**Round base for indoor service robots**

**Who and why**
- Operators of delivery and service robots in hotels, hospitals and offices. They run the fleets and pay for repairs.
- They need a round, self-driving, self-charging base that carries different bodies.

**Targets**
- 1,500 a year; middle price class.
- Payload 60 kg, centred 200 mm above the deck. Its centre may lie 80 mm off the middle when standing and 50 mm when driving.
- Deck carries 785 N, spread.
- 1 m/s; emergency stop within 0.5 m on the level.
- Ramps of 5° and sills of 5 mm at full payload, from rest, on floors with friction down to 0.5.
- Turns on the spot.
- 12 hours' running at 58 W average; recharge within 5 hours.
- At most 40 kg, for a two-person lift, and 360 mm high.
- Navigation view clear over at least 260° around the front, whatever body is fitted.
- Dry indoor use, up to 40 °C.

**Must fit**
- Bodies 450 mm in diameter. The base matches that outline; nothing stands out more than 10 mm.
- Body fixings from the centre, in mm (x left, y rearward): M6 at (0, ±89), (0, ±178), (±178, 0), (±133, ±89); four M5 pins on 35 × 54 about (105, 96); M3 accessory holes to the body drawing.
- Body connections: GX12 for battery-voltage power (3 A) and the stop loop; M12 D-coded Ethernet.
- Existing docks: contacts 114.5 and 135.5 mm above the floor, 28.4 V, 7 A, infrared beacon.

**Service**
- Battery and any damaged outer cover changed on site with hand tools, body left on.

**Maker**
- Sheet metal, machining, welding and assembly in house. Regular suppliers for castings, mouldings, extrusions, forgings, springs, rubber, electronics and coatings.

# The design

**What 94 kg asks of two tyres**

I allow 34 kg for the base, so the laden robot weighs 94 kg, or 922 N. On a 5° ramp gravity pulls with 922 × sin 5° = 80 N, and 2% rolling resistance adds 18 N. On tyres of 70 mm radius that is 98 × 0.07 / 2 = 3.4 N·m a wheel.

Turning on the spot inside a 450 mm outline puts the drive axle on the middle. An axle 120 mm behind it would be simpler to balance, but the nose would sweep a radius of 345 mm. So I use two drive wheels at x = ±176 and four swivel casters. Bought hub motors give 5 N·m rated and 9 peak. A geared motor would have more in hand, but it adds a wearing part the operator pays for, and the ramp doesn't need it.

The sill decides the suspension. A 75 mm caster wheel at a 5 mm sill needs a push of tan(acos(32.5/37.5)) = 0.58 of its load. With rigid casters and sprung drive wheels, the tyres keep the same load whatever the payload: four springs at 46 N plus about 66 N of wheels and carriers, 250 N. The front casters then carry 336 N and need 194 N of push, while the tyres grip with 125 N at a friction of 0.5. It sticks. Preloading the springs until the tyres carry 436 N is no cure, because the empty base weighs only 334 N and would rock on its drive wheels.

So the casters are sprung too. Each stem screws into a 16 mm steel plunger that slides 5 mm in an aluminium seat, under a 35 N spring. Empty, a caster carries about 21 N and stays fully extended. A payload sinks the body, and the wheel springs (9.3 N/mm) turn the 5 mm into 4 × 9.3 × 5 = 186 N more on the tyres, 436 N in all. From about 45 kg, rubber buffers take the rest. The front casters now carry 243 N and need 140 N, against 218 N of grip. The casters' inward trail and weight thrown forward in the climb raise that to an estimated 190 N, or 6.7 N·m a motor, which is within peak torque.

**Guiding the wheels**

A trailing arm would be cheap, but drive and braking forces would load or unload the tyre according to direction. I use two upright 12 mm hardened rods a wheel, with flanged linear ball bearings, in a hanger of 3 mm steel. The milled aluminium carrier clamps the axle's flats. Over the axle it is 48 × 10 mm. At full bump a spring gives 186 N at 50 mm, so the stress is 9,300 / 800 = 12 MPa. Travel is 15 mm up and 4.5 down when empty, 10 and 9.5 when laden.

The casters have to swing clear of the hangers and stay inside the outline. A swivel at (80, 141) lies 162 mm out and its wheel sweeps 60.5 mm, which reaches 222.5 of the 225 available. The hanger's nearest corner is 68 mm from the swivel. That leaves a caster track of only 160 mm, so a 5 mm torsion bar ties the two carriers and resists leaning.

**A view under the payload**

The body covers the deck, so a scanner on top is out, and one set in the nose would lose the sides. I leave an open slot 25 mm high under the deck and put the lidar 148 mm ahead of the middle. Five posts of 40 mm carry the deck. Seen from the lidar they all lie within about 35° either side of straight back, so about 290° stays clear. Deck wiring runs inside hollow posts and adds no shadow.

The price is an overhang of 119 mm in front of the first post, with the lidar 2 mm below the deck floor. A steel channel of 64 × 20.5 × 3 inside the deck carries it. With 785 N at the front rim, 785 × 0.119 = 93 N·m on a section modulus of about 650 mm³ gives 144 MPa in S235, counting the channel alone. I estimate that a foot with that load closes 1.3 of the 2 mm; this needs a test. The lit band round the deck is one opal polycarbonate hoop, 0.6 mm short of the deck plate, so the payload bears mainly on the ten spacers and eight standoffs inside, not on the hoop.

**Frame, covers and how they are made**

The base plate is 4 mm steel, because it takes the casters' knocks and holds many threads. The upper plate is 5 mm aluminium. Four sheet uprights and four turned pillars join them. At 1,500 a year the hidden brackets are laser cut and bent: little tooling, and easy to change.

The covers are moulded ABS. A thermoformed one-piece shell has cheaper tools, but one deep scratch would scrap all of it, and it couldn't come off under a fitted body. I split the shell into four panels and four skirts. Each panel has its own four screws beside the seams, hidden by snap-in strips, so once the skirt below is off, it comes away without the other panels. Ribs, laps and lugs come out of the mould.

**Power, docking and leads**

The battery is a bought 25.6 V, 27 Ah lithium iron phosphate pack of 136 × 236 × 112 mm. It lies along the middle and leaves at the front between the caster seats, with 1 mm each side. The charging strips are 12 mm high, centred at 117 and 138 mm when empty and 112 and 133 when laden. With the body level, the dock's contacts therefore stay within 2.5 mm of their middles. An offset payload can tilt it by the casters' 5 mm, which adds 5 × 89 / 282 = 1.6 mm.

The power board sits on the left shelf and the control board on the right. Apart from the motor leads, power runs mostly on the left and signals on the right. Motor leads leave through the hollow axles and hang in a free bend for the wheel travel. The stop button acts twice: one contact asks the driver for a quick stop, the other drops the drive supply about a second later.

**Assembly and service**

Caster seats go on the base plate first. Each wheel module is built on the bench with its springs set, then the pair is lifted in with the torsion bar. Boards, battery, rear bracket and computer follow, then uprights, upper plate, deck and covers. Casters unscrew from below. The axle clamp's screws drop out through holes in the hanger floor, so a motor can leave without disturbing the springs.

**Check against the brief**

- **Outline and height:** met. Diameter is 450 mm, with the charging strips 5.5 mm proud of 10 allowed; height is 326 mm of 360, over the deck pins.
- **Body interface:** fixings, pins and both sockets are met in place and type. The M3 holes are still to be checked against the body drawing. The 3 A supply runs through 22 AWG leads and is to be tested warm.
- **Turning and docking:** it turns on the spot, as the drive axle crosses the middle. The dock's contacts stay on the strips, up to 4.1 mm off their middles, where they are flat to 4.5 mm; this and finding its beacon with three infrared receivers are to be tested.
- **Mass:** met at 34 kg of 40, to be confirmed on the scales.
- **Speed and ramp:** 820°/s on 70 mm tyres just gives 1 m/s, to be tested on a low battery. Met on the slope; 3.4 N·m against 5 rated, and 98 N against 218 N of grip at a friction of 0.5. The ramp's foot and crest are to be tested. On ramps the base drives at no more than 0.3 m/s, so that it can stop gently.
- **Sill:** met by calculation for a centred payload, to be tested at a friction of 0.5. Missed with the payload 50 mm forward: 589 × 50 / 282 = 104 N more on the front casters raises the push to about 190 + 60 = 250 N, against less than 218 N of grip, as the tail rises and eases the wheel springs. Larger front wheels must close this gap when omni wheels replace the casters; stiffer wheel springs would take load off them that the stop needs. The tyre's own climb starts at 218 N × 26 mm = 5.7 N·m.
- **Stop:** the driver's quick stop is set to 1.2 m/s², which gives 0.42 m on the level, to be tested. At 1.4 m/s² it would be 0.36 m, but only about 12 mm of payload offset would be left fore and aft.
- **View:** met against 260°. The posts leave about 290° clear, and the lidar scans 270° of it through a window that runs round its head. A front window 68 mm wide on the 78 mm head would span only about 120°. Part laden, the body runs an estimated 0.6° nose down, which tips the scan toward the floor far ahead.
- **Deck load:** met when spread: 178 N lies beyond a side post, 51 mm out on average, and 178 × 51 / 60 = 151 MPa on a 40 mm strip of the floor is below 235. The sides have no channel, and 590 N on one side fixing alone would reach an estimated 280 MPa, above yield, so bodies must rest on several fixings.
- **Running time:** narrowly missed; 25.6 × 27 / 58 = 11.9 h with the pack fully drained, and no reserve. A 30 Ah pack gives 13.2 h; its fit is to be checked.
- **Recharge:** 27 / 7 = 3.9 h, or 4.3 h with 30 Ah, plus the taper and what the base itself draws on the dock, to be tested. Computer, router, lidar, camera and light take 30 W, or 1.1 A; with them on, 30 Ah needs 30 / 5.9 = 5.1 h and misses, so that pack needs some of them switched off on the dock.
- **Heat at 40 °C:** to be tested. The warm stop relay may not pull in again on a nearly flat battery; its pull-in voltage when hot is to be worked out.
- **Payload offset, standing:** met against 80 mm. Fore and aft the far casters unload at about 97 mm; sideways I estimate 95 mm.
- **Payload offset, driving:** missed. The front casters trail inward to 118 mm from the middle, and the 1.2 m/s² stop moves the load's line by 47 mm. Only (486 × 118 − 922 × 47) / 589 = 24 mm of payload offset is left fore and aft, and an estimated 30 mm sideways. The outline leaves no room to move the casters out, so bodies must be balanced until fixed omni wheels 160 mm from the middle replace them. These leave (486 × 160 − 922 × 47) / 589 = 58 mm fore and aft, to be tested, as heights and spring forces are estimates; sideways, sill and ramp foot are to be worked out.
- **Service:** changes of battery, panels and skirts are to be tried on the first units. Missed for the cover on the upper plate and for the light hoop, which need the body off. Both must be split into pieces that draw out sideways, with visible joints.
- **Cost:** not costed; parts and tools are to be priced at 1,500 a year before release.

Two weak spots remain. In a full quick stop down a 5° ramp at full payload the rear casters lift, and with 50 mm of offset the base is close to tipping: 922 × 0.081 + 589 × 0.05 = 104 N·m against 109. So ramps are marked on the robot's map, and there the controller holds the speed to 0.3 m/s and sets the driver's stop to 0.4 m/s². That gives 922 × 0.05 + 589 × 0.05 = 76 N·m, to be tested there. The rear casters still lift from 57 N·m, where omni wheels would lift only from 78, and on a ramp missing from the map the full stop applies, with its 104 N·m against 109 until omni wheels raise the latter to 922 × 0.16 = 148. And there is no holding brake: with power off, and after an emergency stop on a ramp, the shorted motors only slow a creep, so the base must be switched off on level floor. Both motors need spring-applied brakes that hold over 80 × 0.07 / 2 = 2.8 N·m and can be let off by hand, to wheel a dead robot away. Their coils come on top of the 58 W, and a 30 Ah pack bears only 25.6 × 30 / 12 = 64 W for 12 hours, so the coils may average no more than 6 W together; this is to be checked before the pack is chosen.

Open points, none of them in the model below yet:

- **Holding up its release:** brakes, omni wheels, grip at the sill, battery pack.
- **Due before moulds are ordered:** split cover and hoop.

design.py (build123d, millimetres) builds the pieces and their assembly, and ends with product, the parts list, where each made piece names the folder of its shop programs. Its other words: bodies: what moves as one, the first standing still; joins: how the copies of a body hold; joints: a tree, each at 0 in the pose drawn; holds_by: the pair that keeps a setting, or hand, or load; stops: copies that meet at the end of a range; rolls: how it runs on the floor; springs: their two ends; order: each copy with the way it comes from, and how far; show: about six seconds of the product at work; along: threaded on before the wire is fixed; carries: the load of its use; yearly: how many are made in a year; spec: the ratings, loads, sizes and flows of such a product; drives: what moves each axis; tools: tool points with their payload; harnesses: wires and cables with their ends, holds and runs, cut to length. Part 1 of 3:

FILE: design.py
"""Round autonomous robot chassis: two sprung hub motors, four casters, a lidar slot and a lit payload deck.

The front is -y, the robot's left is +x. Angles round the body count from the front toward the left.
"""
import functools
import math

from build123d import *


ON = (Align.CENTER, Align.CENTER, Align.MIN)
UNDER = (Align.CENTER, Align.CENTER, Align.MAX)
SIDES = (1, -1)
PITCH = {3: 0.5, 4: 0.7, 5: 0.8, 6: 1.0, 10: 1.5}
CLEAR = {3: 3.4, 4: 4.5, 5: 5.5, 6: 6.6}
CLINCH = {3: (4.2, 6.3, 1.5), 4: (5.4, 7.9, 2), 5: (6.4, 8.7, 2), 6: (8.75, 11, 4)}  # shank, body and height of a self-clinching nut
STANDOFF_D = 4.2
SUNK_HEAD = 2.24  # ISO 10642 head over thread
DRILL_POINT = 140
GATE_SINK = 0.8  # room for the stub of a gate
EDGE_BREAK, OPENING = 0.5, 15  # the large plates are chamfered round their rims and every opening longer than this


def polar(r, angle):
    return (r * math.sin(math.radians(angle)), -r * math.cos(math.radians(angle)))


def four(x, y, about=(0, 0)):
    """Left front, left rear, right front, right rear."""
    return [(about[0] + s * x, about[1] - t * y) for s in SIDES for t in SIDES]


def turned(points, angles):
    return [tuple(Vector(*p).rotate(Axis.Z, a))[:2] for a in angles for p in points]


# Shell
BODY_R = 225
WALL = 3
SHELL_TOP = 263
SKIRT_BOTTOM, SKIRT_TOP, DIP_Z = 74, 118, 98
DIP_FLAT, DIP_END = 46, 110
SEAM = 54
SEAM_GAP = 0.4
SEAMS = (SEAM, 180 - SEAM, -SEAM, SEAM - 180)
HALF_ANGLE = {"front": SEAM, "rear": SEAM, "side": 90 - SEAM}
COVERS = (("front", 0), ("rear", 180), ("side", 90), ("side", -90))
LAP, LAP_PLAY = 3, 0.1  # the skirt laps over the panel
RIB_Z = {"front": (160,), "rear": (160, 226), "side": (160, 226)}
RIB_DEPTH = 3.5
ROOT_R, RIB_ROOT_R = WALL / 3, WALL / 4  # roots of the covers' tabs and ribs; larger ones would sink the outer face
TAB_ANGLES = {"front": (-43, -15, 15, 43), "rear": (-43, -15, 15, 43), "side": (-27, 27)}
TAB_R, TAB_W, TAB_T = 210, 24, 2.5
STRIP_W, STRIP_TOP, STRIP_T, STRIP_PLAY = 20, 232, 1.7, 0.4
FRAME_R, LAND_T = 218, 2.5  # the panels' lands lie on the uprights
LAND_ROOT_R = LAND_T / 2
LAND_CORNER = {"front": 12.5, "rear": 12.5, "side": 10}
PANEL_SCREW_X, PANEL_SCREW_Z, HOOK_Z = 5, (142, 206), (125, 223)  # each panel has its own screws, beside the seam
LUG_Z, LUG_T, LUG_NOTCH = 206, 1.8, (4, 3)  # each panel hangs by a lug in a notch of both uprights
HOOK_W, HOOK_T, HOOK_BARB, HOOK_SLOT, HOOK_PLAY = 6, 0.9, 0.7, (7, 4), 0.1
HOOK_RAMP = 40  # to the pull: the catch takes up 0.7 of stack, and lets go at 5 to 10 N a hook
FACET_Z, FACET_TILT = 208, 9.2
WINDOW_TOP, WINDOW_T, WINDOW_PLAY, WINDOW_LEDGE = 251.5, 1.5, 0.3, 3.5
REAR_WINDOW_W, REAR_WINDOW_H, REAR_WINDOW_Z = 37, 42, 196
JACK_Z, JACK_W, JACK_H, JACK_HOLE = 240, 12, 11, 8.2
CONTACT_L, CONTACT_H, CONTACT_R, CONTACT_Z = 84, 12, 230.5, (117, 138)
CONTACT_BACK, CONTACT_T, CONTACT_DEPTH, CONTACT_EDGE = 217, 0.5, 6, 1.5
LEG_X, LEG_W, LEG_FOOT, LEG_KEY, BLADE_L = 14, 4.8, 3, (2, 6.5), 8  # the keying hole's size and height; one leg ends as a 4.8 x 0.5 tab to DIN 46244
TRIM_OVER = 0.1  # a strip's trimmed edges come out up to so much over size
CONTACT_PLATE, PLINTH_RIM, PLINTH_WALL, TERMINAL_WINDOW = (88, 37, 7), 0.9, 1.8, 60
PAD_Z = sum(CONTACT_Z) / 2
PAD_RISE, PAD_FOOT, PAD_CREST = 3, (104, 53, 16), (90, 39, 9)  # width, height, corner
SONAR_ANGLE, SONAR_Z, SONAR_D, SONAR_THREAD = 3.8, 90, 22, 18
SHOULDER_T = 3
SHOULDER_RIB, SHOULDER_RIB_PLAY = (1.6, 3), 0.8
SHOULDER_SLOT, SHOULDER_SEAT = 2, (6.6, 1.5)  # a screw's travel in its slot; width and depth of its seat
BUTTON_AT, BUTTON_D, BUTTON_THREAD = (110, 162), 22, 19
BUTTON_STROKE, STOP_STROKE = 2.5, 4
LIDAR_Y, LIDAR_D, LIDAR_HOLE, LIDAR_Z, LIDAR_H, LIDAR_SCAN = -148, 78, 84, 230, 56, 270

# Deck
DECK_TOP, DECK_T, RING_H, RING_T, FLOOR_T = 315, 3, 21, 3, 3
RING_PLAY = 0.6  # the payload never bears on the light ring, nor on the stubs of its gates
RING_Z = DECK_TOP - DECK_T - RING_H
FLOOR_Z = RING_Z - FLOOR_T
POST_D, POST_BORE, POST_PCD = 40, 24, 32
RECESS_X, RECESS_Y, RECESS_W, TUB_WALL = 80, 128, 60, 2
POSTS = [(0, -86), (RECESS_X, 0), (-RECESS_X, 0), (RECESS_X, RECESS_Y), (-RECESS_X, RECESS_Y)]
CABLE_POST, DATA_POST, STOP_AT, STOP_THREAD = POSTS[1], POSTS[2], POSTS[4], 16
POST_HOLES = [polar(POST_PCD / 2, a) for a in (90, 210, 330)]
POST_SCREWS = [(x + u, y + v) for x, y in POSTS for u, v in POST_HOLES]
MOUNTS = [(0, -89), (0, 89), *turned([(0, 178)], (0, 90, 180, 270)), *four(133, 89)]
DECK_TAPS = [(x, -127 + 47.5 * k + d) for x in (-92, 61) for k in range(5) for d in (0, 18)]
DECK_TAPS += turned([(-40, 200), (0, 200), (40, 200)], (0, 90, 180, 270))
RIM_R, RIM_STEP = 218, 45
RIM_SCREWS = [polar(RIM_R, a) for a in range(0, 360, RIM_STEP)]
PINS, PIN_D, PIN_L = four(17.5, 27, (105, 96)), 5, 38
PIN_SLEEVE = 8  # stiffens each pin up to the deck
SPACER_D, DECK_HOLE = 12, 16
MOUNT_HOLE, PIN_HOLE, DECK_TAP, HOLE_BREAK = 7.5, PIN_SLEEVE + 0.6, 3, 0.3
TRAY_R, TRAY_WALL, DRAFT = 210, 2, 1
SOCKET_X, SOCKET_Z, SOCKET_THREAD = 40, 12, 12  # supply and Ethernet sockets in the wall of the recess
NICHE, NICHE_SEAT, NICHE_TURN = 26, 11, 45  # the Ethernet socket stands aslant in a niche under the deck, so that a straight plug and its cable lie along the recess
DATA_NOSE, DATA_GRIP, DATA_INSERT = 16, 9, 8.2
BEAM_W, BEAM_H, BEAM_T, BEAM_ENDS = 64, RING_H - 0.5, 3, (-200, 70)
BEAM_STUDS = [(s * 16, y) for s in SIDES for y in (-190, -160, -40, 60)]

# Frame
BASE_Z, BASE_T, UPPER_T = 104, 4, 5
BASE_TOP = BASE_Z + BASE_T
UPPER_TOP = SHELL_TOP - SHOULDER_T
UPPER_Z = UPPER_TOP - UPPER_T
FRAME_H = UPPER_Z - BASE_TOP
POST_H = FLOOR_Z - UPPER_TOP
UPRIGHT_W, UPRIGHT_T, UPRIGHT_FOOT, UPRIGHT_BOLT_R, UPRIGHT_BOLT_X = 44, 3, 30, 198, 12
HOOK_CATCH, HOOK_CREST = (FRAME_R - UPRIGHT_T + (HOOK_PLAY - h) / math.tan(math.radians(HOOK_RAMP)) for h in (0, HOOK_BARB))
UPRIGHT_BOLTS = turned([(s * UPRIGHT_BOLT_X, -UPRIGHT_BOLT_R) for s in SIDES], SEAMS)
DOWEL_D, DOWEL_L, DOWELS = 4, 8, [polar(UPRIGHT_BOLT_R, a) for a in SEAMS]
SHOULDER_SCREWS = DOWELS  # their tips end in the uprights' upper dowel holes
SKIRT_SCREWS = [polar(TAB_R, middle + a) for kind, middle in COVERS for a in TAB_ANGLES[kind]]
PILLARS, PILLAR_D, PILLAR_TAP, PILLAR_DRILL = four(128, 108), 14, 14, 17
HAND_HOLES, HAND_HOLE = [(s * 152, 0) for s in SIDES], (80, 110, 12)  # the last leads are plugged through these
GROMMETS, GROMMET_HOLE = [(45, 92), (-45, 92), (0, 98)], 22

# Running gear
WHEEL_X, WHEEL_R, TYRE_W, TYRE_CROWN, RIM_OUT, HUB_FLAT_R, HUB_FACE = 176, 70, 38, 4, 62, 44, 32
AXLE_D, AXLE_FLATS, AXLE_BORE, AXLE_END, AXLE_PLAY = 15, 12, 7.5, 82, 0.2
CASTERS, CASTER_R, CASTER_W, TRAIL = four(80, 141), 37.5, 30, 23
FORK_TOP, CASTER_H, STEM_L, STEM_FLATS = 87, 92, 32, 36
SEAT, SEAT_H, SEAT_HOLES = (22, 65), 43, [(0, s * 24) for s in SIDES]
SEAT_TOP = BASE_TOP + SEAT_H
SEAT_SCREWS = [(x, y + v) for x, y in CASTERS for _, v in SEAT_HOLES]
HANGER_X, HANGER_W, HANGER_L, HANGER_Z, HANGER_T = 123, 50, 150, 36, 3
HANGER_H, HANGER_FLOOR = BASE_Z - HANGER_Z, HANGER_Z + HANGER_T
HANGER_FLANGE, HANGER_HOLES = 23, four(14, 88)
HANGER_BOLTS = [(s * HANGER_X + x, y) for s in SIDES for x, y in HANGER_HOLES]

# Suspension: all six wheels are sprung. Empty, the body stands on the casters' fully extended plungers. A payload sinks it onto their buffers,
# and so loads the drive wheels' springs: each tyre presses with 125 N empty and 220 N under 60 kg
SINK = 5  # the casters' travel
PLUNGER_D, PLUNGER_FLATS, PLUNGER_HEAD, PLUNGER_TAP, PLUNGER_DRILL, PLUNGER_EDGE = 16, 19, 6, STEM_L + 2.5, STEM_L + 7, 0.5
PLUNGER_L = SEAT_TOP + PLUNGER_HEAD - CASTER_H
SEAT_BORE, SEAT_LEAD, SEAT_BUSH_L, SEAT_SPIGOT = 18, 0.3, 15, 3  # the lower bush stands out, and places the seat in the base plate
CASTER_SPRING_D, CASTER_SPRING_WIRE, CASTER_SPRING_COILS, CASTER_SPRING_FREE, CASTER_SPRING_FITTED = 11, 1.6, 8, 30.5, 27  # 10 N/mm, 35 N
POCKET_D, POCKET_DEPTH = 12, 18
CASTER_SPRING_Z = CASTER_H + PLUNGER_L - POCKET_DEPTH
BRIDGE_T, BRIDGE_SPAN, BRIDGE_Z = 2, PLUNGER_FLATS + 1, CASTER_SPRING_Z + CASTER_SPRING_FITTED
CASTER_BUFFER = (30, PLUNGER_D - 0.3, BASE_Z - CASTER_H - SINK)  # it grips the plunger
# Each drive wheel slides on two upright rods in its hanger, with a spring on each
ROD_D, ROD_TAP, ROD_DRILL, ROD_HOLES = 12, 12, 15, [(0, s * 50) for s in SIDES]
RODS = [(s * HANGER_X, y) for s in SIDES for _, y in ROD_HOLES]
LINEAR_D, LINEAR_L, LINEAR_FLANGE, LINEAR_HOLES, LINEAR_SINK = 21, 57, (42, 27, 6), [(s * 16, 0) for s in SIDES], 4.1  # LMH12LUU
LINEAR_SCREWS = [(x, y) for _, y in ROD_HOLES for x, _ in LINEAR_HOLES]
CARRIER_W, CARRIER_L, CARRIER_H, CARRIER_CORNER, AXLE_SEAT, AXLE_SLOT = 48, 132, 21, 2, 11, AXLE_D + 0.1
CARRIER_Z = WHEEL_R + AXLE_FLATS / 2 - AXLE_SEAT
LINEAR_Z = CARRIER_Z - LINEAR_FLANGE[2]
CLAMP_L, CLAMP_T, CLAMP_HOLES = 44, 6, four(15, 13.5)
CLAMP_Z = WHEEL_R - AXLE_FLATS / 2 - CLAMP_T
CARRIER_TAP, CARRIER_DRILL = 14, 17
ROD_WASHER = (24, 13, 2.5)  # ISO 7089 M12
SPRING_D, SPRING_WIRE, SPRING_COILS, SPRING_FREE, SPRING_FITTED = 20, 2.5, 8, 50.5, 45.5  # 9.3 N/mm, 46 N
SPRING_Z = LINEAR_Z + LINEAR_L + ROD_WASHER[2]
COLLAR_D, COLLAR_H = 28, 11
COLLAR_HOLE = COLLAR_D + 3
BUMP_PADS, BUMP_PAD_H = four(HANGER_X + 16, 22), 3
BUFFER_D, BUFFER_BORE, BUFFER_H = 20, 11.7, 13  # it grips the rod
BUMP, DROOP = BASE_Z - BUMP_PAD_H - CARRIER_Z - CARRIER_H, LINEAR_Z - BUFFER_H - ROD_WASHER[2] - HANGER_FLOOR
# The casters' track is narrow, so a torsion bar ties the two carriers: the wheels rise freely together, but hold the body against leaning
BAR_D, BAR_BEND, BAR_Y, BAR_Z, BAR_ARM_X, BAR_TIP = 5, 10, -80, 81.5, 86, (114, -27)
BUSH_D, BUSH_L, BUSH_PLAY, BUSH_Z = 7, 10, 0.1, BAR_Z - SINK  # the bar's arms lie level under the full payload
BAR_ARM = BAR_TIP[1] - BAR_Y
BLOCK_X, BLOCK_T, BLOCK_H, BLOCK_ENDS, BLOCK_HOLES = 69, 12, 31, (-8, 34), (11, 27)  # along y from the bar
BLOCK_SCREWS = [(s * BLOCK_X, BAR_Y + y) for s in SIDES for y in BLOCK_HOLES]

# Battery and electronics
BATTERY_Y, BATTERY_W, BATTERY_L, BATTERY_H = -46, 136, 236, 112  # slides out at the front, between the caster seats
FOAM, FOAM_SQUEEZED, FOAM_Y = (120, 30, 5), 3.4, 40
THIN, BRACKET_T, REAR_T = 1.5, 2, 3
GUARD_TOP = BASE_TOP + BATTERY_H + FOAM_SQUEEZED + BRACKET_T
GUARD_X, GUARD_Y = (size / 2 + 0.5 + BRACKET_T for size in (BATTERY_W, BATTERY_L))
GUARD_LEG, GUARD_FOOT_X, GUARD_HOLES = 120, 89, four(81, 45)
GUARD_SCREWS = [(x, y + BATTERY_Y) for x, y in GUARD_HOLES]
CHOCK, CHOCK_HOLES = (48, 11, 12), [(s * 16, 0) for s in SIDES]
CHOCKS = [(0, BATTERY_Y + s * (BATTERY_L + CHOCK[1]) / 2) for s in SIDES]
CHOCK_SCREWS = [(x + u, y) for x, y in CHOCKS for u, _ in CHOCK_HOLES]
BOARD_X, BOARD_T, BOARD_LIFT, BOARD_CORNER = 150, 1.6, 12, 3
SHELF_X, SHELF_Z = 93, 176  # inner face of the side shelf's web, underside of its top
BOARD_Z = SHELF_Z + BOARD_LIFT
ROD_L = SHELF_Z - HANGER_FLOOR
POWER_BOARD, POWER_HOLES = (96, 160), four(43, 75) + [(s * 43, 8) for s in SIDES]
CONTROL_BOARD, CONTROL_HOLES = (96, 76), four(43, 33)
LINK = "+5V SCL GND SDA LIGHT_ON DRIVE_SENSE RUN_SENSE DOCK_SENSE KEY_SENSE POWER_HOLD DRIVE_ON FREEWHEEL"  # the pins between the two boards
BOARD_SCREWS = [(BOARD_X + x, y) for x, y in POWER_HOLES] + [(x - BOARD_X, y) for x, y in CONTROL_HOLES]
DRIVER_Y, DRIVER, DRIVER_HOLES = 147, (100, 70, 30), four(55, 26)
DRIVER_SCREWS = [(x, y + DRIVER_Y) for x, y in DRIVER_HOLES]
COMPUTER_Y, COMPUTER, COMPUTER_HOLES, RACK_H = 142, (124, 84, 38), four(68, 25), 80
RACK_HOLES = four(108, 18)
RACK_POSTS = [(x, y + COMPUTER_Y) for x, y in RACK_HOLES]
COMPUTER_Z = BASE_TOP + RACK_H + THIN
ROUTER_Y, ROUTER, ROUTER_HOLES = 15, (90, 70, 20), four(51, 30)
ROUTER_STUDS = [(x, y + ROUTER_Y - BATTERY_Y) for x, y in ROUTER_HOLES]
AERIAL_AT, AERIAL_FOOT = (-180, -66, SHELF_Z + BRACKET_T), 20  # behind the plastic side panel, clear of the plates
EAR_T, WASHER_T = 2, 0.8
REAR_Y, REAR_W = CONTACT_BACK - 3, 88  # outer face and width of the rear bracket
REAR_SCREWS, HEAD_SCREWS = ([(s * x, REAR_Y - 19) for s in SIDES] for x in (34, 20))
ACCESS_D = 11  # the head screws go in through the base plate, on a straight driver
CARRIER_SCREWS = [(s * 37, PAD_Z) for s in SIDES]
DOCK_BOARD, DOCK_HOLES, DOCK_Z, DOCK_LIFT = (54, 52), four(22, 21), 188, 8
RECEIVER_PITCH, BAFFLE, BAFFLE_WALL, BAFFLE_SLIT = 8, (30, 14, 14.5), 1.4, 2
SENSOR_W, SENSOR_L = 92, 76
SENSOR_HOLES = four(58, 24)
SENSOR_SCREWS = [(x, y + LIDAR_Y) for x, y in SENSOR_HOLES]
LIDAR_HOLES = four(21, 21)
CAMERA, CAMERA_SCREW_X, CAMERA_UP = (80, 20, 16), 22.5, 15
CAMERA_DIP = 20  # with its field of 58 degrees it sees the floor from 0.2 m ahead of the shell, and 9 degrees up
CAMERA_ROOT = Pos(0, LIDAR_Y - 43, LIDAR_Z - BRACKET_T / 2) * Rot(90 + CAMERA_DIP, 0, 0)
CAMERA_SEAT = CAMERA_ROOT * Pos(0, CAMERA_UP, BRACKET_T / 2)
FACET = Pos(0, -BODY_R, FACET_Z) * Rot(90 - FACET_TILT, 0, 0)  # z looks out of the facet

# Sockets of the bought units: unit, plug, mouth, way out, row of pins
X, Y, Z = Vector(1, 0, 0), Vector(0, 1, 0), Vector(0, 0, 1)
UNITS = {
    "Battery": Pos(0, BATTERY_Y, BASE_TOP),
    "Motor driver": Pos(0, DRIVER_Y, BASE_TOP),
    "Computer": Pos(0, COMPUTER_Y, COMPUTER_Z),
    "Router": Pos(0, ROUTER_Y, GUARD_TOP),
    "Depth camera": CAMERA_SEAT,
}
PLUGS = {"XT60": (13.2, 6, 8), "XT30": (10.2, 5.2, 6), "MR30": (11.7, 5.5, 6), "JST PH 7": (15.8, 4.5, 4.5), "JST XH 3": (9.8, 5.7, 5),
         "JST PH 3": (7.8, 4.5, 4.5), "JST VH 2": (7.9, 6, 7), "RJ45": (11.7, 6.6, 13), "USB-A": (12, 4.5, 9), "USB-C": (8.3, 2.5, 6.5), "barrel": (5.5, 5.5, 9.5),
         "JST XH 2": (7.3, 5.7, 5), "JST PH 4": (9.8, 4.5, 4.5), "JST GH 4": (6.2, 4.2, 3), "SMA": (4.2, 4.2, 2)}
PORTS = {
    "battery": ("Battery", "XT60", (BATTERY_W / 2, -78, 85), X, Y),
    "drive supply": ("Motor driver", "XT30", (41, 12, DRIVER[2]), Z, Y),
    "drive stop": ("Motor driver", "JST XH 2", (24, 12, DRIVER[2]), Z, Y),
    "drive bus": ("Motor driver", "JST XH 3", (-41, 12, DRIVER[2]), Z, Y),
    "left phases": ("Motor driver", "MR30", (41, -18, DRIVER[2]), Z, X),
    "right phases": ("Motor driver", "MR30", (-41, -18, DRIVER[2]), Z, X),
    "left encoder": ("Motor driver", "JST PH 7", (21, -18, DRIVER[2]), Z, X),
    "right encoder": ("Motor driver", "JST PH 7", (-21, -18, DRIVER[2]), Z, X),
    "computer supply": ("Computer", "JST VH 2", (COMPUTER[0] / 2, -12, 24), X, Y),
    "computer serial": ("Computer", "JST PH 3", (-45, -COMPUTER[1] / 2, 28), -Y, X),
    "computer network": ("Computer", "RJ45", (-COMPUTER[0] / 2, -12, 28), -X, Y),
    "computer usb": ("Computer", "USB-A", (-COMPUTER[0] / 2, 10, 14), -X, Y),
    "router supply": ("Router", "barrel", (ROUTER[0] / 2, 12, 12), X, Y),
    **{f"router {name}": ("Router", "RJ45", (-ROUTER[0] / 2, y, 12), -X, Y) for name, y in (("lidar", -18), ("computer", 0), ("payload", 18))},  # all face the open side
    "router aerial": ("Router", "SMA", (-25, -ROUTER[1] / 2, 12), -Y, X),
    "camera": ("Depth camera", "USB-C", (-CAMERA[0] / 2, 0, 6), -X, Y),
}


# ---------------------------------------------------------------- sketches and bodies that several pieces share

def dots(points, d):
    with BuildSketch() as s:
        with Locations(*points):
            Circle(d / 2)
    return s.sketch


def folded(points, t):
    """Section of a sheet t thick along a middle line, bent at an inner radius of t."""
    p = [Vector(*q) for q in points]
    ways = [(b - a).normalized() for a, b in zip(p, p[1:])]
    left = [Vector(-w.Y, w.X) for w in ways]
    mitres = [left[0], *[(a + b) / (1 + a.dot(b)) for a, b in zip(left, left[1:])], left[-1]]
    turns = [a.cross(b).Z for a, b in zip(ways, ways[1:])]
    faces = {side: [q + m * side * t / 2 for q, m in zip(p, mitres)] for side in SIDES}
    with BuildSketch() as s:
        Polygon(*faces[-1], *faces[1][::-1], align=None)
        for side, corners in faces.items():
            for corner, turn in zip(corners[1:], turns):
                fillet(s.vertices().sort_by_distance(corner)[0], t if turn * side > 0 else 2 * t)
    return s.sketch


def lathe(points):
    """A body of revolution about z from (radius, z) corners."""
    with BuildPart() as p:
        with BuildSketch(Plane.XZ):
            Polygon(*points, align=None)
        revolve(axis=Axis.Z)
    return p.part


def blind_thread(d, tapped, drilled):
    """The room of a blind tapped hole, from z = 0 down."""
    core = (d - PITCH[d]) / 2
    point = core / math.tan(math.radians(DRILL_POINT / 2))
    return lathe([(0, 0), (d / 2, 0), (d / 2, -tapped), (core, -tapped), (core, -drilled), (0, -drilled - point)])


def sunk_hole(d, depth):
    """The room of an ISO 10642 screw, from z = 0 down."""
    head, hole = SUNK_HEAD * d / 2, CLEAR[d] / 2
    return lathe([(0, 0), (head, 0), (hole, hole - head), (hole, -depth), (0, -depth)])


def open_rims(face):
    """The outline and the larger openings of a plate's face."""
    return [w for w in face.wires() if max(w.bounding_box().size) > OPENING]


def chamfered_plate(outline, t):
    with BuildPart() as p:
        extrude(outline, amount=t)
        chamfer([e for face in p.faces().filter_by(Plane.XY) for rim in open_rims(face) for e in rim.edges()], EDGE_BREAK)
    return p.part


def pad_outline(size, r, flat=None):
    """A rounded rectangle laid on the cylinder of radius r, or on a plane at the distance flat."""
    with BuildSketch() as s:
        RectangleRounded(*size)
    steps = [0, 1 / 3, 2 / 3, 1]
    spots = [[e @ t for t in steps] for e in s.wire().order_edges()]
    return Wire([Edge.make_spline([Vector(q.X, -(flat or math.sqrt(r * r - q.X * q.X)), PAD_Z + q.Y) for q in run], parameters=steps) for run in spots])


@functools.cache
def skin(kind, depth):
    """The body, so far under its outer face, as a cover that looks toward -y sees it."""
    r = BODY_R - depth
    with BuildPart() as p:
        if kind == "rear":
            foot, crest = ([v - depth * k for v, k in zip(size, (0.5, 0.5, 0.25))] for size in (PAD_FOOT, PAD_CREST))
            add(Solid.make_loft([pad_outline(foot, r, r - 15), pad_outline(foot, r - 0.3), pad_outline(crest, r + PAD_RISE + 0.3), pad_outline(crest, r, r + 10)], ruled=True))
            Cylinder(r + PAD_RISE, DECK_TOP + 20, align=ON, rotation=(0, 0, 90), mode=Mode.INTERSECT)
        Cylinder(r, DECK_TOP + 20, align=ON, rotation=(0, 0, 90))
        if kind == "front":
            split(bisect_by=Plane(FACET).offset(-depth), keep=Keep.BOTTOM)
    return p.part


def sector(half, gap=SEAM_GAP / 2):
    """A wedge about -y, each flank set back by gap."""
    apex = Vector(0, -gap / math.sin(math.radians(half)))
    with BuildPart() as p:
        with BuildSketch(Plane.XY.offset(-1)):
            Polygon(apex, *[apex + Vector(polar(2 * BODY_R, a)) for a in (-half, 0, half)], align=None)
        extrude(amount=DECK_TOP + 30)
    return p.part


def below_band(kind, lift):
    """All that lies under the skirt's upper edge, raised by lift."""
    top, dip, far = SKIRT_TOP + lift, DIP_Z + lift, BODY_R + 10
    with BuildPart() as p:
        with BuildSketch(Plane.XZ):
            with BuildLine():
                Polyline((-DIP_END, top), (-far, top), (-far, -2), (far, -2), (far, top), (DIP_END, top))
                if kind == "side":
                    Line((-DIP_FLAT, dip), (DIP_FLAT, dip))
                    for s in SIDES:
                        middle = (s * (DIP_FLAT + DIP_END) / 2, (top + dip) / 2)
                        TangentArc((s * DIP_FLAT, dip), middle, tangent=(s, 0))
                        TangentArc((s * DIP_END, top), middle, tangent=(-s, 0))
                else:
                    Line((-DIP_END, top), (DIP_END, top))
            make_face()
        extrude(amount=far, dir=-Y)
    return p.part


def arch(width, bottom, top, corner=None):
    """The round-topped outline at a seam."""
    with BuildSketch() as s:
        with Locations((0, bottom)):
            Rectangle(width, top - bottom - (0 if corner else width / 2), align=(Align.CENTER, Align.MIN))
        if corner:
            fillet(s.vertices().group_by(Axis.Y)[-1], corner)
        else:
            with Locations((0, top - width / 2)):
                Circle(width / 2)
    return s.sketch


def camera_outline(inset):
    """The camera window on the facet: the facet's own edge below, a straight top with round corners."""
    lean = math.radians(FACET_TILT)
    top = (WINDOW_TOP - FACET_Z) / math.cos(lean) - inset
    points = []
    for x in range(-60, 61, 10):
        chord = math.sqrt(BODY_R ** 2 - x ** 2)
        inward = Vector(-x / chord / math.sin(lean), 1).normalized()
        points.append(Vector(x, (BODY_R - chord) / math.sin(lean)) + inward * (inset + 0.8))
    with BuildSketch() as s:
        with BuildLine():
            Spline(*points)
            Line(points[-1], points[0])
        make_face()
        Rectangle(BODY_R, 2 * top, mode=Mode.INTERSECT)
        fillet(s.vertices().group_by(Axis.Y)[-1], 6 - inset)
    return s.sketch


def rear_outline(inset):
    """The rear window: straight flanks, crowned top and bottom."""
    w, h, crown = REAR_WINDOW_W / 2 - inset, REAR_WINDOW_H / 2 - inset, 2.5
    with BuildSketch() as s:
        with BuildLine():
            for k in SIDES:
                ThreePointArc((-w, REAR_WINDOW_Z + k * (h - crown)), (0, REAR_WINDOW_Z + k * h), (w, REAR_WINDOW_Z + k * (h - crown)))
                Line((k * w, REAR_WINDOW_Z - h + crown), (k * w, REAR_WINDOW_Z + h - crown))
        make_face()
        fillet(s.vertices(), 5.5 - inset)
    return s.sketch


def contact_slots():
    """The openings for the charging strips."""
    with BuildPart() as p:
        with BuildSketch(Plane.XZ.offset(CONTACT_BACK)):
            with Locations(*[(0, z) for z in CONTACT_Z]):
                SlotOverall(CONTACT_L + 1, CONTACT_H + 1)
        extrude(amount=15)
    return p.part


# ---------------------------------------------------------------- covers

def panel_lug(half):
    """The lug at a cover's left seam; its far flank runs out along the mould's pull."""
    tip, root, x = FRAME_R - UPRIGHT_T, BODY_R - WALL - 0.5, LUG_NOTCH[0] - 1 - UPRIGHT_W / 2
    run = (root - tip) * math.tan(math.radians(half + 3))
    with BuildPart() as p:
        with BuildSketch(Plane.YZ):
            Polygon((-root, LUG_Z - LUG_T / 2), (-tip, LUG_Z - LUG_T / 2 + 0.15), (-tip, LUG_Z + LUG_T / 2 - 0.15), (-root, LUG_Z + LUG_T / 2), align=None)
        extrude(amount=UPRIGHT_W, both=True)
        with BuildSketch(Plane.XY.offset(LUG_Z)):
            Polygon((x - 5 - run, -root), (x, -root), (x, -tip), (x - 5, -tip), align=None)
        extrude(amount=LUG_T, both=True, mode=Mode.INTERSECT)
    return Rot(0, 0, half) * p.part & skin("side", WALL - 0.5)


def panel_seats(kind):
    """Where a cover's four screws bear; z looks outward."""
    return [Rot(0, 0, s * HALF_ANGLE[kind]) * Pos(-s * PANEL_SCREW_X, -FRAME_R - LAND_T, z) * Rot(90, 0, 0) for s in SIDES for z in PANEL_SCREW_Z]


def seam_land(kind):
    """The back of the sunken land at a seam that looks toward -y; its flanks run out along the mould's pull."""
    lean = math.radians(HALF_ANGLE[kind] + 3)
    back = STRIP_W + 2 * (1.8 - LAND_T * math.sin(lean)) / math.cos(lean)
    with BuildPart() as p:
        with BuildSketch(Plane.XZ.offset(FRAME_R)):
            add(arch(back, SKIRT_TOP + 1, STRIP_TOP + 2, 9))
        with BuildSketch(Plane.XZ.offset(FRAME_R + 5)):
            add(arch(back + 10 * math.tan(lean), SKIRT_TOP + 0.6, STRIP_TOP + 2.6, LAND_CORNER[kind]))
        loft(ruled=True)
        fillet(p.faces().sort_by(Axis.Y)[-1].edges().sort_by(Axis.Z)[1:], LAND_T)
    return p.part


def seam_recess():
    """The room of a seam strip that looks toward -y, with draft for the mould's slide."""
    with BuildPart() as p:
        with BuildSketch(Plane.XZ.offset(FRAME_R + LAND_T)):
            SlotCenterPoint((0, SKIRT_TOP), (0, STRIP_TOP - STRIP_W / 2), STRIP_W)
        extrude(amount=8, taper=-DRAFT)
        fillet(p.faces().sort_by(Axis.Y)[-1].edges(), LAND_ROOT_R)
    return p.part


@functools.cache
def panel(kind):
    """A white cover with its lap, ribs, lugs and the sunken lands along both seams, which are forked for its screws."""
    half, root = HALF_ANGLE[kind], BODY_R - WALL + 0.5
    seams, lug = [Rot(0, 0, s * half) for s in SIDES], panel_lug(half)
    with BuildPart() as p:
        add(skin(kind, 0))
        add(skin(kind, WALL), mode=Mode.SUBTRACT)
        split(bisect_by=Plane.XY.offset(SHELL_TOP), keep=Keep.BOTTOM)
        with Locations(*seams):
            add(seam_land(kind))
        fillet(p.edges(Select.NEW), LAND_ROOT_R)
        with BuildSketch(Plane((0, 0, 0), x_dir=polar(1, 8 - half), z_dir=polar(1, 8 - half - 90))):
            for z in RIB_Z[kind]:
                Polygon((root, z - 0.9), (root, z + 0.9), (root - RIB_DEPTH, z + 0.6), (root - RIB_DEPTH, z - 0.6), align=None)
        revolve(axis=Axis.Z, revolution_arc=2 * (half - 8))
        fillet(p.edges(Select.NEW), RIB_ROOT_R)
        add([lug, lug.mirror(Plane.YZ)])
        fillet(p.edges(Select.NEW), RIB_ROOT_R)
        add(sector(half), mode=Mode.INTERSECT)
        add(below_band(kind, -LAP), mode=Mode.SUBTRACT)
        add(below_band(kind, SEAM_GAP / 2) - skin(kind, WALL / 2 + LAP_PLAY), mode=Mode.SUBTRACT)
        with Locations(*seams):
            add(seam_recess(), mode=Mode.SUBTRACT)
        for seam in seams:
            with BuildSketch(Plane(seam * Plane.XZ.location).offset(FRAME_R - 1)):
                with Locations(*[(0, z) for z in HOOK_Z]):
                    Ellipse(4.5, 3.6)
                with Locations(*[(0, z) for z in PANEL_SCREW_Z]):
                    SlotCenterToCenter(2 * PANEL_SCREW_X, CLEAR[4])
            extrude(amount=8, mode=Mode.SUBTRACT)
    return p.part


def make_front_panel():
    with BuildPart() as p:
        add(panel("front"))
        with BuildSketch(Plane(FACET).offset(-WINDOW_T)):
            add(camera_outline(-WINDOW_PLAY))
        extrude(amount=4, dir=-Y, mode=Mode.SUBTRACT)
        with BuildSketch(Plane(FACET).offset(-WINDOW_T)):
            add(camera_outline(WINDOW_LEDGE))
        extrude(amount=4, dir=Y, mode=Mode.SUBTRACT)
    return p.part


def make_rear_panel():
    with BuildPart() as rebate:
        with BuildSketch(Plane.XZ.offset(FRAME_R)):
            add(rear_outline(-WINDOW_PLAY))
        extrude(amount=10)
        add(skin("side", WINDOW_T), mode=Mode.SUBTRACT)
    with BuildPart() as p:
        add(panel("rear"))
        add([rebate.part, contact_slots()], mode=Mode.SUBTRACT)
        with BuildSketch(Plane.XZ.offset(FRAME_R)):
            add(rear_outline(WINDOW_LEDGE))
            with Locations((0, JACK_Z)):
                RectangleRounded(JACK_W + 1, JACK_H + 1, 0.8)
        extrude(amount=10, mode=Mode.SUBTRACT)
    return p.part


def make_side_panel():
    return panel("side")


def skirt_tab(x, y):
    """A forked tab round the screw at x, y, with draft along y."""
    w, slot, lean = TAB_W / 2, CLEAR[4] / 2, math.tan(math.radians(0.6))
    edge = -math.sqrt(FRAME_R ** 2 - (abs(x) - w + 2) ** 2)
    root, tip = y - 36, y + 6
    with BuildPart() as p:
        with BuildSketch(Plane.YZ.offset(x)):
            Polygon(*[(v, BASE_Z - TAB_T + (v - y) * lean) for v in (root, tip)], *[(v, BASE_Z - (v - edge) * lean) for v in (tip, root)], align=None)
        extrude(amount=TAB_W, both=True)
        with BuildSketch(Plane.XY.offset(BASE_Z)):
            Polygon((x - w - 1, root), (x + w + 1, root), (x + w, tip), (x - w, tip), align=None)
            Polygon((x - slot, y), (x + slot, y), (x + slot + 0.3, tip + 1), (x - slot - 0.3, tip + 1), align=None, mode=Mode.SUBTRACT)
            add(dots([(x, y)], CLEAR[4]), mode=Mode.SUBTRACT)
        extrude(amount=2 * TAB_T, both=True, mode=Mode.INTERSECT)
        add(skin("side", WALL - 0.5), mode=Mode.INTERSECT)
    return p.part


@functools.cache
def skirt(kind):
    """A grey cover with its lap and the forked tabs that lie under the base plate."""
    with BuildPart() as p:
        add(skin(kind, 0))
        add(skin(kind, WALL), mode=Mode.SUBTRACT)
        add(sector(HALF_ANGLE[kind]), mode=Mode.INTERSECT)
        add(below_band(kind, 0), mode=Mode.INTERSECT)
        split(bisect_by=Plane.XY.offset(SKIRT_BOTTOM), keep=Keep.TOP)
        add(skin(kind, WALL / 2 - LAP_PLAY) - below_band(kind, -LAP - SEAM_GAP), mode=Mode.SUBTRACT)
        add([skirt_tab(*polar(TAB_R, a)) for a in TAB_ANGLES[kind]])
        fillet(p.edges(Select.NEW), ROOT_R)
    return p.part


def make_front_skirt():
    return skirt("front")


def make_rear_skirt():
    with BuildPart() as p:
        add(skirt("rear"))
        add(contact_slots(), mode=Mode.SUBTRACT)
        with Locations(*[Rot(0, 0, s * SONAR_ANGLE) * Pos(0, -BODY_R, SONAR_Z) * Rot(90, 0, 0) for s in SIDES]):
            Cylinder(SONAR_THREAD / 2 + 0.25, 10, mode=Mode.SUBTRACT)
    return p.part


def make_side_skirt():
    return skirt("side")


def make_seam_strip():
    """Hides the panel screws. Ribs stand on the lands; two hooks with sloping catches draw it in, and let go when it is pried at its notch."""
    back, bottom = BODY_R - STRIP_T, SKIRT_TOP + SEAM_GAP / 2
    rib_ends = [HOOK_Z[0] - 2, *[z + s * 6 for z in PANEL_SCREW_Z for s in (-1, 1)], HOOK_Z[1] + 2]
    with BuildPart() as p:
        with BuildSketch(Plane.XZ.offset(back)):
            add(arch(STRIP_W - 2 * STRIP_PLAY, bottom, STRIP_TOP - STRIP_PLAY))
            with Locations((0, bottom)):
                RectangleRounded(10, 2.4, 0.8, mode=Mode.SUBTRACT)
        extrude(amount=STRIP_T + 1)
        add(skin("side", 0), mode=Mode.INTERSECT)
        with BuildSketch(Plane.XZ.offset(back)):
            for low, high in zip(rib_ends[::2], rib_ends[1::2]):
                with Locations(*[(s * 7, (low + high) / 2) for s in SIDES]):
                    Rectangle(1.1, high - low)
        extrude(amount=back - FRAME_R - LAND_T, dir=Y)
        for z, way in zip(HOOK_Z, (-1, 1)):
            face, tip = z + way * (HOOK_SLOT[1] / 2 - HOOK_PLAY), HOOK_CREST - 2
            hook = [(back, 0), (HOOK_CATCH, 0), (HOOK_CREST, HOOK_BARB), (HOOK_CREST - 0.3, HOOK_BARB), (tip, -0.25), (tip, -HOOK_T), (back, -HOOK_T - 0.2)]
            with BuildSketch(Plane.YZ):
                Polygon(*[(-r, face + way * h) for r, h in hook], align=None)
            extrude(amount=HOOK_W / 2, both=True)
        with BuildSketch(Plane.XY.offset(HOOK_Z[0]), Plane.XY.offset(HOOK_Z[1])):
            for s in SIDES:
                Polygon(*[(s * x, y) for x, y in [(HOOK_W / 2, -back), (HOOK_W / 2 + 1, -back), (HOOK_W / 2 + 1, 3 - HOOK_CREST), (HOOK_W / 2 - 0.3, 3 - HOOK_CREST)][::s]], align=None)
        extrude(amount=4, both=True, mode=Mode.SUBTRACT)
    return p.part


def make_camera_window():
    with BuildPart() as p:
        extrude(camera_outline(0), amount=WINDOW_T, dir=Z)
    return p.part


def make_rear_window():
    """A flat on its lower edge leaves room in the rebate for the gate's stub"""
    with BuildPart() as p:
        with BuildSketch(Plane.XZ.offset(FRAME_R)):
            add(rear_outline(0))
        extrude(amount=10)
        split(bisect_by=Plane.XY.offset(REAR_WINDOW_Z - REAR_WINDOW_H / 2 - WINDOW_PLAY + GATE_SINK), keep=Keep.TOP)
        add(skin("side", 0), mode=Mode.INTERSECT)
        add(skin("side", WINDOW_T), mode=Mode.SUBTRACT)
    return p.part


def shoulder_rib():
    (width, length, corner), (thick, height) = HAND_HOLE, SHOULDER_RIB
    with BuildPart() as p:
        for inset, taper, mode in ((SHOULDER_RIB_PLAY, DRAFT, Mode.ADD), (SHOULDER_RIB_PLAY + thick, -DRAFT, Mode.SUBTRACT)):
            with BuildSketch():
                RectangleRounded(width - 2 * inset, length - 2 * inset, corner - inset)
            extrude(amount=height, taper=taper, mode=mode)
    return p.part


def make_shoulder_cover():
    """Two ribs drop into the upper plate's hand holes: they place the cover, and stiffen it over them. Sunken radial slots for the screws take up its shrinkage"""
    r = BODY_R - WALL - 0.5
    flat = r - (SHELL_TOP - FACET_Z) * math.tan(math.radians(FACET_TILT))
    with BuildPart() as p:
        with BuildSketch():
            Circle(r)
            split(bisect_by=Plane.XZ.offset(flat), keep=Keep.BOTTOM)
        extrude(amount=SHOULDER_T, taper=DRAFT)
        fillet(p.edges().group_by(Axis.Z)[-1], 0.5)
        with BuildSketch():
            add([dots(POSTS, POST_D + 0.6), dots([(0, LIDAR_Y)], LIDAR_HOLE), dots([BUTTON_AT], BUTTON_THREAD + 0.3)])
            with Locations((0, LIDAR_Y + LIDAR_HOLE / 2)):
                RectangleRounded(18, 10, ROOT_R)
        extrude(amount=SHOULDER_T, taper=-DRAFT, mode=Mode.SUBTRACT)
        for width, depth in ((CLEAR[3], SHOULDER_T), SHOULDER_SEAT):
            with BuildSketch(Plane.XY.offset(SHOULDER_T)):
                with Locations(*[Pos(*q) * Rot(0, 0, a + 90) for q, a in zip(SHOULDER_SCREWS, SEAMS)]):
                    SlotCenterToCenter(SHOULDER_SLOT, width)
            extrude(amount=-depth, mode=Mode.SUBTRACT)
        with Locations(*down(HAND_HOLES, 0)):
            add(shoulder_rib())
        fillet(p.edges(Select.LAST).group_by(Axis.Z)[-1], RIB_ROOT_R)
    return p.part


# ---------------------------------------------------------------- deck

def make_post():
    with BuildPart() as p:
        Cylinder(POST_D / 2, POST_H, align=ON)
        Hole(POST_BORE / 2)
        chamfer(p.edges().filter_by(GeomType.CIRCLE), 0.5)
        extrude(dots(POST_HOLES, CLEAR[4]), amount=POST_H, mode=Mode.SUBTRACT)
    return p.part


def floor_outline():
    with BuildSketch() as s:
        Circle(BODY_R)
        add([dots(MOUNTS, 6), dots(PINS, PIN_D), dots(BEAM_STUDS, 5), dots(RIM_SCREWS, STANDOFF_D),
             dots([STOP_AT], POST_BORE - 3), dots([CABLE_POST, DATA_POST], DECK_HOLE)], mode=Mode.SUBTRACT)
    return s.sketch


def make_deck_floor():
    with BuildPart() as p:
        add(chamfered_plate(floor_outline(), FLOOR_T))
        with Locations(*[(*q, FLOOR_T) for q in POST_SCREWS]):
            add(sunk_hole(4, FLOOR_T), mode=Mode.SUBTRACT)
    return p.part

def make_deck_beam():
    """A channel inside the deck. It lies over the front post and carries the overhang above the lidar; its tail is held down between the rear posts."""
    t, x, (front, back) = BEAM_T, (BEAM_W - BEAM_T) / 2, BEAM_ENDS
    with BuildPart() as p:
        with BuildSketch(Plane.XZ.offset(-back)):
            add(folded([(-x, BEAM_H), (-x, t / 2), (x, t / 2), (x, BEAM_H)], t))
        extrude(amount=back - front, dir=-Y)
        with BuildSketch():
            add([dots(BEAM_STUDS, CLEAR[5]), dots(MOUNTS, SPACER_D + 1)])
        extrude(amount=t, mode=Mode.SUBTRACT)
    return p.part


def make_deck_spacer():
    """Tapped M6 through: a clinch stud from below, the payload's screw from above."""
    with BuildPart() as p:
        Cylinder(SPACER_D / 2, RING_H, align=ON)
        chamfer(p.edges().filter_by(GeomType.CIRCLE), 0.5)
        Hole(3)
    return p.part


def deck_outline():
    with BuildSketch() as s:
        Circle(BODY_R)
        with Locations((0, RECESS_Y)):
            SlotCenterToCenter(2 * RECESS_X, RECESS_W, mode=Mode.SUBTRACT)
        add([dots(MOUNTS, MOUNT_HOLE), dots(PINS, PIN_HOLE), dots(DECK_TAPS, DECK_TAP)], mode=Mode.SUBTRACT)
    return s.sketch


def make_deck_plate():
    with BuildPart() as p:
        add(chamfered_plate(deck_outline(), DECK_T))
        top = p.faces().sort_by(Axis.Z)[-1]
        chamfer(top.edges().filter_by(GeomType.CIRCLE).filter_by(lambda e: 2 * e.radius < OPENING), HOLE_BREAK)
        with Locations(*[(*q, DECK_T) for q in RIM_SCREWS]):
            add(sunk_hole(3, DECK_T), mode=Mode.SUBTRACT)
    return p.part


NICHE_AT = Pos(-SOCKET_X, -RECESS_W / 2) * Rot(0, 0, -NICHE_TURN)
SOCKET_SEATS = [wall * Pos(0, 0, TUB_WALL) * Rot(DRAFT - 90, 0, 0) * Pos(0, TUB_WALL - SOCKET_Z, 0)
                for wall in (Pos(SOCKET_X, -RECESS_W / 2), NICHE_AT * Pos(NICHE_SEAT - NICHE / 2, -NICHE / 2))]


def tub_outline(wall):
    """The recess and its niche, grown by wall."""
    with BuildSketch() as s:
        SlotCenterToCenter(2 * RECESS_X, RECESS_W + 2 * wall)
        with Locations(NICHE_AT):
            RectangleRounded(NICHE + 2 * wall, NICHE + 2 * wall, 3 + wall)
        fillet(s.vertices().filter_by(lambda v: abs(v.Y + RECESS_W / 2 + wall) < 0.01 and abs(v.X) < RECESS_X - 1), 4 - wall)
    return s.sketch


def tub_moulding():
    """It holds a spill of 0.2 litres: the switch and sockets seal their holes, and a collar rises round the pin."""
    with BuildPart() as p:
        extrude(tub_outline(TUB_WALL), amount=RING_H, taper=-DRAFT)
        fillet(p.edges().group_by(Axis.Z)[0], 2.5)
        with BuildPart(mode=Mode.SUBTRACT) as room:
            with BuildSketch(Plane.XY.offset(TUB_WALL)):
                add(tub_outline(0))
            extrude(amount=RING_H, taper=-DRAFT)
            fillet(room.edges().group_by(Axis.Z)[0], 1)
        pin, stop = ([(x, y - RECESS_Y)] for x, y in (PINS[-1], STOP_AT))
        extrude(dots(pin, PIN_SLEEVE + 1 + 2 * TUB_WALL), amount=RING_H, taper=DRAFT)
        extrude(dots(pin, PIN_SLEEVE + 1.4), amount=RING_H, taper=DRAFT, mode=Mode.SUBTRACT)
        extrude(dots(stop, STOP_THREAD + 0.3), amount=TUB_WALL, mode=Mode.SUBTRACT)
    return p.part


def make_recess_tub():
    with BuildPart() as p:
        add(tub_moulding())
        with Locations(*SOCKET_SEATS):
            Cylinder(SOCKET_THREAD / 2 + 0.1, 6, mode=Mode.SUBTRACT)
    return p.part


def make_light_ring():
    """One opal moulding without a seam; its wall leans in by the draft"""
    height = RING_H - RING_PLAY
    top = BODY_R - height * math.tan(math.radians(DRAFT))
    return lathe([(BODY_R - RING_T, 0), (BODY_R, 0), (top, height), (top - RING_T, height)])


def make_light_tray():
    """A quarter of the wall that carries the LED strip; its foot centres the light ring, and has a flat for the gate."""
    lean, inner, outer = (RING_H - TRAY_WALL) * math.tan(math.radians(DRAFT)), TRAY_R - TRAY_WALL - 0.3, BODY_R - RING_T - 0.2
    with BuildPart() as p:
        add(lathe([(inner, 0), (outer, 0), (outer - 0.05, TRAY_WALL), (TRAY_R, TRAY_WALL), (TRAY_R - lean, RING_H), (inner + lean, RING_H)]))
        fillet(p.edges().filter_by(GeomType.CIRCLE).group_by(Axis.Z)[1].sort_by(SortBy.RADIUS)[0], 0.5)
        add(sector(RIM_STEP, 0.5), mode=Mode.INTERSECT)
        split(bisect_by=Plane.XZ.offset(outer - GATE_SINK), keep=Keep.BOTTOM)
        extrude(dots([polar(RIM_R, s * RIM_STEP / 2) for s in SIDES], STANDOFF_D + 0.3), amount=TRAY_WALL, mode=Mode.SUBTRACT)
        with BuildSketch(Plane.XZ.offset(TRAY_R)):
            Polygon((-3, 7), (3, 7), (4, RING_H), (-4, RING_H), align=None)  # way for the strip's leads
        extrude(amount=4, both=True, mode=Mode.SUBTRACT)
    return p.part


# ---------------------------------------------------------------- frame

BASE_TAPS = {4: SKIRT_SCREWS + CHOCK_SCREWS + DRIVER_SCREWS + BLOCK_SCREWS, 5: SEAT_SCREWS}
UPPER_TAPS = {3: SHOULDER_SCREWS, 4: POST_SCREWS + SENSOR_SCREWS + HEAD_SCREWS}
FRAME_SCREWS = UPRIGHT_BOLTS + PILLARS  # M5


def base_outline():
    with BuildSketch() as s:
        Circle(FRAME_R)
        with Locations(*[(k * (HANGER_X + HANGER_W / 2 + 50), 0) for k in SIDES]):
            Rectangle(100, 2 * WHEEL_R + 6, mode=Mode.SUBTRACT)
        fillet(s.vertices().filter_by(lambda v: abs(v.Y) > 1), 4)
        add([dots(CASTERS, SEAT_BORE + 0.5), dots(RODS, COLLAR_HOLE), dots(HANGER_BOLTS, CLEAR[6]), dots(FRAME_SCREWS, CLEAR[5]), dots(REAR_SCREWS + GUARD_SCREWS + RACK_POSTS, CLEAR[4]),
             dots(HEAD_SCREWS, ACCESS_D), dots(GROMMETS, GROMMET_HOLE), dots(DOWELS, DOWEL_D), *[dots(points, d) for d, points in BASE_TAPS.items()]], mode=Mode.SUBTRACT)
        with Locations(*[(k * 30, -20) for k in SIDES]):
            RectangleRounded(44, 100, 12, mode=Mode.SUBTRACT)
        with Locations((0, -194)), GridLocations(12, 1, 7, 1):
            SlotOverall(24, 5, rotation=90, mode=Mode.SUBTRACT)  # air inlet
    return s.sketch


def make_base_plate():
    return chamfered_plate(base_outline(), BASE_T)


def make_upper_plate():
    with BuildPart() as p:
        with BuildSketch():
            Circle(FRAME_R)
            split(bisect_by=Plane.XZ.offset(FRAME_R - 7), keep=Keep.BOTTOM)
            add([dots([CABLE_POST, DATA_POST], DECK_HOLE), dots([STOP_AT], POST_BORE - 2), dots([(0, LIDAR_Y)], LIDAR_HOLE), dots([BUTTON_AT], BUTTON_THREAD + 0.3),
                 *[dots(points, d) for d, points in UPPER_TAPS.items()]], mode=Mode.SUBTRACT)
            with Locations(*HAND_HOLES):
                RectangleRounded(*HAND_HOLE, mode=Mode.SUBTRACT)
        extrude(amount=UPPER_T)
        with Locations(*[(*q, UPPER_T) for q in FRAME_SCREWS]):
            add(sunk_hole(5, UPPER_T), mode=Mode.SUBTRACT)
    return p.part


def make_upright():
    """The web's outer face lies at y = 0; the flanges point to the robot's middle."""
    t, bolt = UPRIGHT_T, FRAME_R - UPRIGHT_BOLT_R
    with BuildPart() as p:
        with BuildSketch(Plane.YZ):
            add(folded([(UPRIGHT_FOOT, t / 2), (t / 2, t / 2), (t / 2, FRAME_H - t / 2), (UPRIGHT_FOOT, FRAME_H - t / 2)], t))
        extrude(amount=UPRIGHT_W / 2, both=True)
        with BuildSketch():
            add([dots([(s * UPRIGHT_BOLT_X, bolt) for s in SIDES], CLINCH[5][0]), dots([(0, bolt)], DOWEL_D + 0.5)])
        extrude(amount=FRAME_H, mode=Mode.SUBTRACT)
        with BuildSketch(Plane.XZ):
            add(dots([(s * PANEL_SCREW_X, z - BASE_TOP) for s in SIDES for z in PANEL_SCREW_Z], CLINCH[4][0]))
            with Locations(*[(s * UPRIGHT_W / 2, LUG_Z - LUG_T / 2 - BASE_TOP) for s in SIDES]):
                Rectangle(2 * LUG_NOTCH[0], LUG_NOTCH[1], align=(Align.CENTER, Align.MIN))
            with Locations(*[(0, z - BASE_TOP) for z in HOOK_Z]):
                Rectangle(*HOOK_SLOT)
            with Locations((0, sum(PANEL_SCREW_Z) / 2 - BASE_TOP)), GridLocations(24, 18, 2, 3):
                Circle(4)
        extrude(amount=-t, mode=Mode.SUBTRACT)
    return p.part


def tapped_bar(d, length, thread, tapped, drilled):
    with BuildPart() as p:
        Cylinder(d / 2, length, align=ON)
        chamfer(p.edges().filter_by(GeomType.CIRCLE), 0.5)
        with Locations(Pos(0, 0, length), Rot(180, 0, 0)):
            add(blind_thread(thread, tapped, drilled), mode=Mode.SUBTRACT)
    return p.part


def make_pillar():
    return tapped_bar(PILLAR_D, FRAME_H, 5, PILLAR_TAP, PILLAR_DRILL)


def make_battery_guard():
    """Open at the front; its screws are slackened from below to free the battery."""
    t = BRACKET_T
    x, y, top = GUARD_X - t / 2, GUARD_Y - t / 2, GUARD_TOP - BASE_TOP - t / 2
    with BuildPart() as p:
        with BuildSketch(Plane.XZ):
            add(folded([(-GUARD_FOOT_X, t / 2), (-x, t / 2), (-x, top), (x, top), (x, t / 2), (GUARD_FOOT_X, t / 2)], t))
        extrude(amount=GUARD_LEG / 2, both=True)
        with BuildSketch(Plane.YZ):
            add(folded([(0, top), (y, top), (y, top - 20)], t))
        extrude(amount=BATTERY_W / 2 - 8, both=True)
        with BuildSketch():
            add([dots(GUARD_HOLES, CLINCH[4][0]), dots(ROUTER_STUDS, 3)])
        extrude(amount=top + t, mode=Mode.SUBTRACT)
        with BuildSketch(Plane.YZ):
            with Locations((0, 45)):
                RectangleRounded(GUARD_LEG / 2, 56, 12)
        extrude(amount=x + t, both=True, mode=Mode.SUBTRACT)
    return p.part


def make_battery_chock():
    """Pushed against the foot of the battery, it takes the load of braking."""
    with BuildPart() as p:
        with BuildSketch():
            RectangleRounded(*CHOCK[:2], 2)
            add(dots(CHOCK_HOLES, CLEAR[4] + 0.5), mode=Mode.SUBTRACT)
        extrude(amount=CHOCK[2])
    return p.part


def make_foam_pad():
    with BuildPart() as p:
        with BuildSketch():
            RectangleRounded(*FOAM[:2], 3)
        extrude(amount=FOAM[2])
    return p.part


def make_side_shelf():
    """A channel over the left wheel: its web stiffens the base plate, and its top holds the guide rods and takes either board."""
    t, web, top = BRACKET_T, SHELF_X + BRACKET_T / 2, SHELF_Z - BASE_TOP
    edge, end = BOARD_X + POWER_BOARD[0] / 2 + 3, HANGER_L / 2 + HANGER_FLANGE
    with BuildPart() as p:
        with BuildSketch(Plane.XZ):
            add(folded([(HANGER_X + HANGER_W / 2, t / 2), (web, t / 2), (web, top + t / 2), (edge, top + t / 2)], t))
        extrude(amount=end, both=True)
        with BuildSketch():
            add([dots(HANGER_BOLTS[:4], CLINCH[6][0]), dots(RODS[:2], COLLAR_HOLE)])
        extrude(amount=t, mode=Mode.SUBTRACT)
        with BuildSketch(Plane.XY.offset(top)):
            add([dots([(BOARD_X + x, y) for x, y in POWER_HOLES + CONTROL_HOLES], STANDOFF_D), dots(RODS[:2], CLEAR[6] + 0.4)])
            with Locations(*[(edge, s * end) for s in SIDES]):
                Rectangle(28, 28, rotation=45)
        extrude(amount=t, mode=Mode.SUBTRACT)
    return p.part


def make_computer_shelf():
    """Its legs are screwed from under the base plate, so it draws out at the rear with the computer."""
    with BuildPart() as p:
        with BuildSketch():
            RectangleRounded(2 * COMPUTER_HOLES[0][0] + 20, COMPUTER[1], 6)
            RectangleRounded(*[2 * abs(v) + 14 for v in RACK_HOLES[0]], 6)
            add([dots(RACK_HOLES, CLEAR[4]), dots(COMPUTER_HOLES, CLINCH[4][0])], mode=Mode.SUBTRACT)
            with Locations((36, 0), (-36, 0)):
                RectangleRounded(36, 56, 6, mode=Mode.SUBTRACT)
        extrude(amount=THIN)
    return p.part


def make_rear_bracket():
    """Carries the charging strips, the dock receiver and the charge socket. Its outer face lies at y = 0."""
    t, foot, feet = REAR_T, 28, [(x, y - REAR_Y) for x, y in REAR_SCREWS]
    with BuildPart() as p:
        with BuildSketch(Plane.YZ):
            add(folded([(-foot, t / 2), (-t / 2, t / 2), (-t / 2, FRAME_H - t / 2), (-foot, FRAME_H - t / 2)], t))
        extrude(amount=REAR_W / 2, both=True)
        extrude(dots([(x, y - REAR_Y) for x, y in HEAD_SCREWS], CLEAR[4]), amount=FRAME_H, mode=Mode.SUBTRACT)
        with BuildSketch():
            add(dots(feet, CLINCH[4][0]))
            with Locations(*[(x, y - REAR_Y + ACCESS_D / 2) for x, y in HEAD_SCREWS]):
                SlotCenterToCenter(ACCESS_D, ACCESS_D, rotation=90)
        extrude(amount=t, mode=Mode.SUBTRACT)
        Box(TERMINAL_WINDOW, 24, 2 * (CONTACT_Z[1] + 9 - BASE_TOP), mode=Mode.SUBTRACT)
        with BuildSketch(Plane((0, 0, -BASE_TOP), x_dir=X, z_dir=-Y)):
            add([dots(CARRIER_SCREWS, CLINCH[3][0]), dots([(x, DOCK_Z + z) for x, z in DOCK_HOLES], STANDOFF_D), dots([(0, JACK_Z)], JACK_HOLE)])
            with Locations((0, REAR_WINDOW_Z)):
                RectangleRounded(BAFFLE[0] + 0.2, BAFFLE[1] + 0.2, 1.5)
        extrude(amount=t, mode=Mode.SUBTRACT)
    return p.part
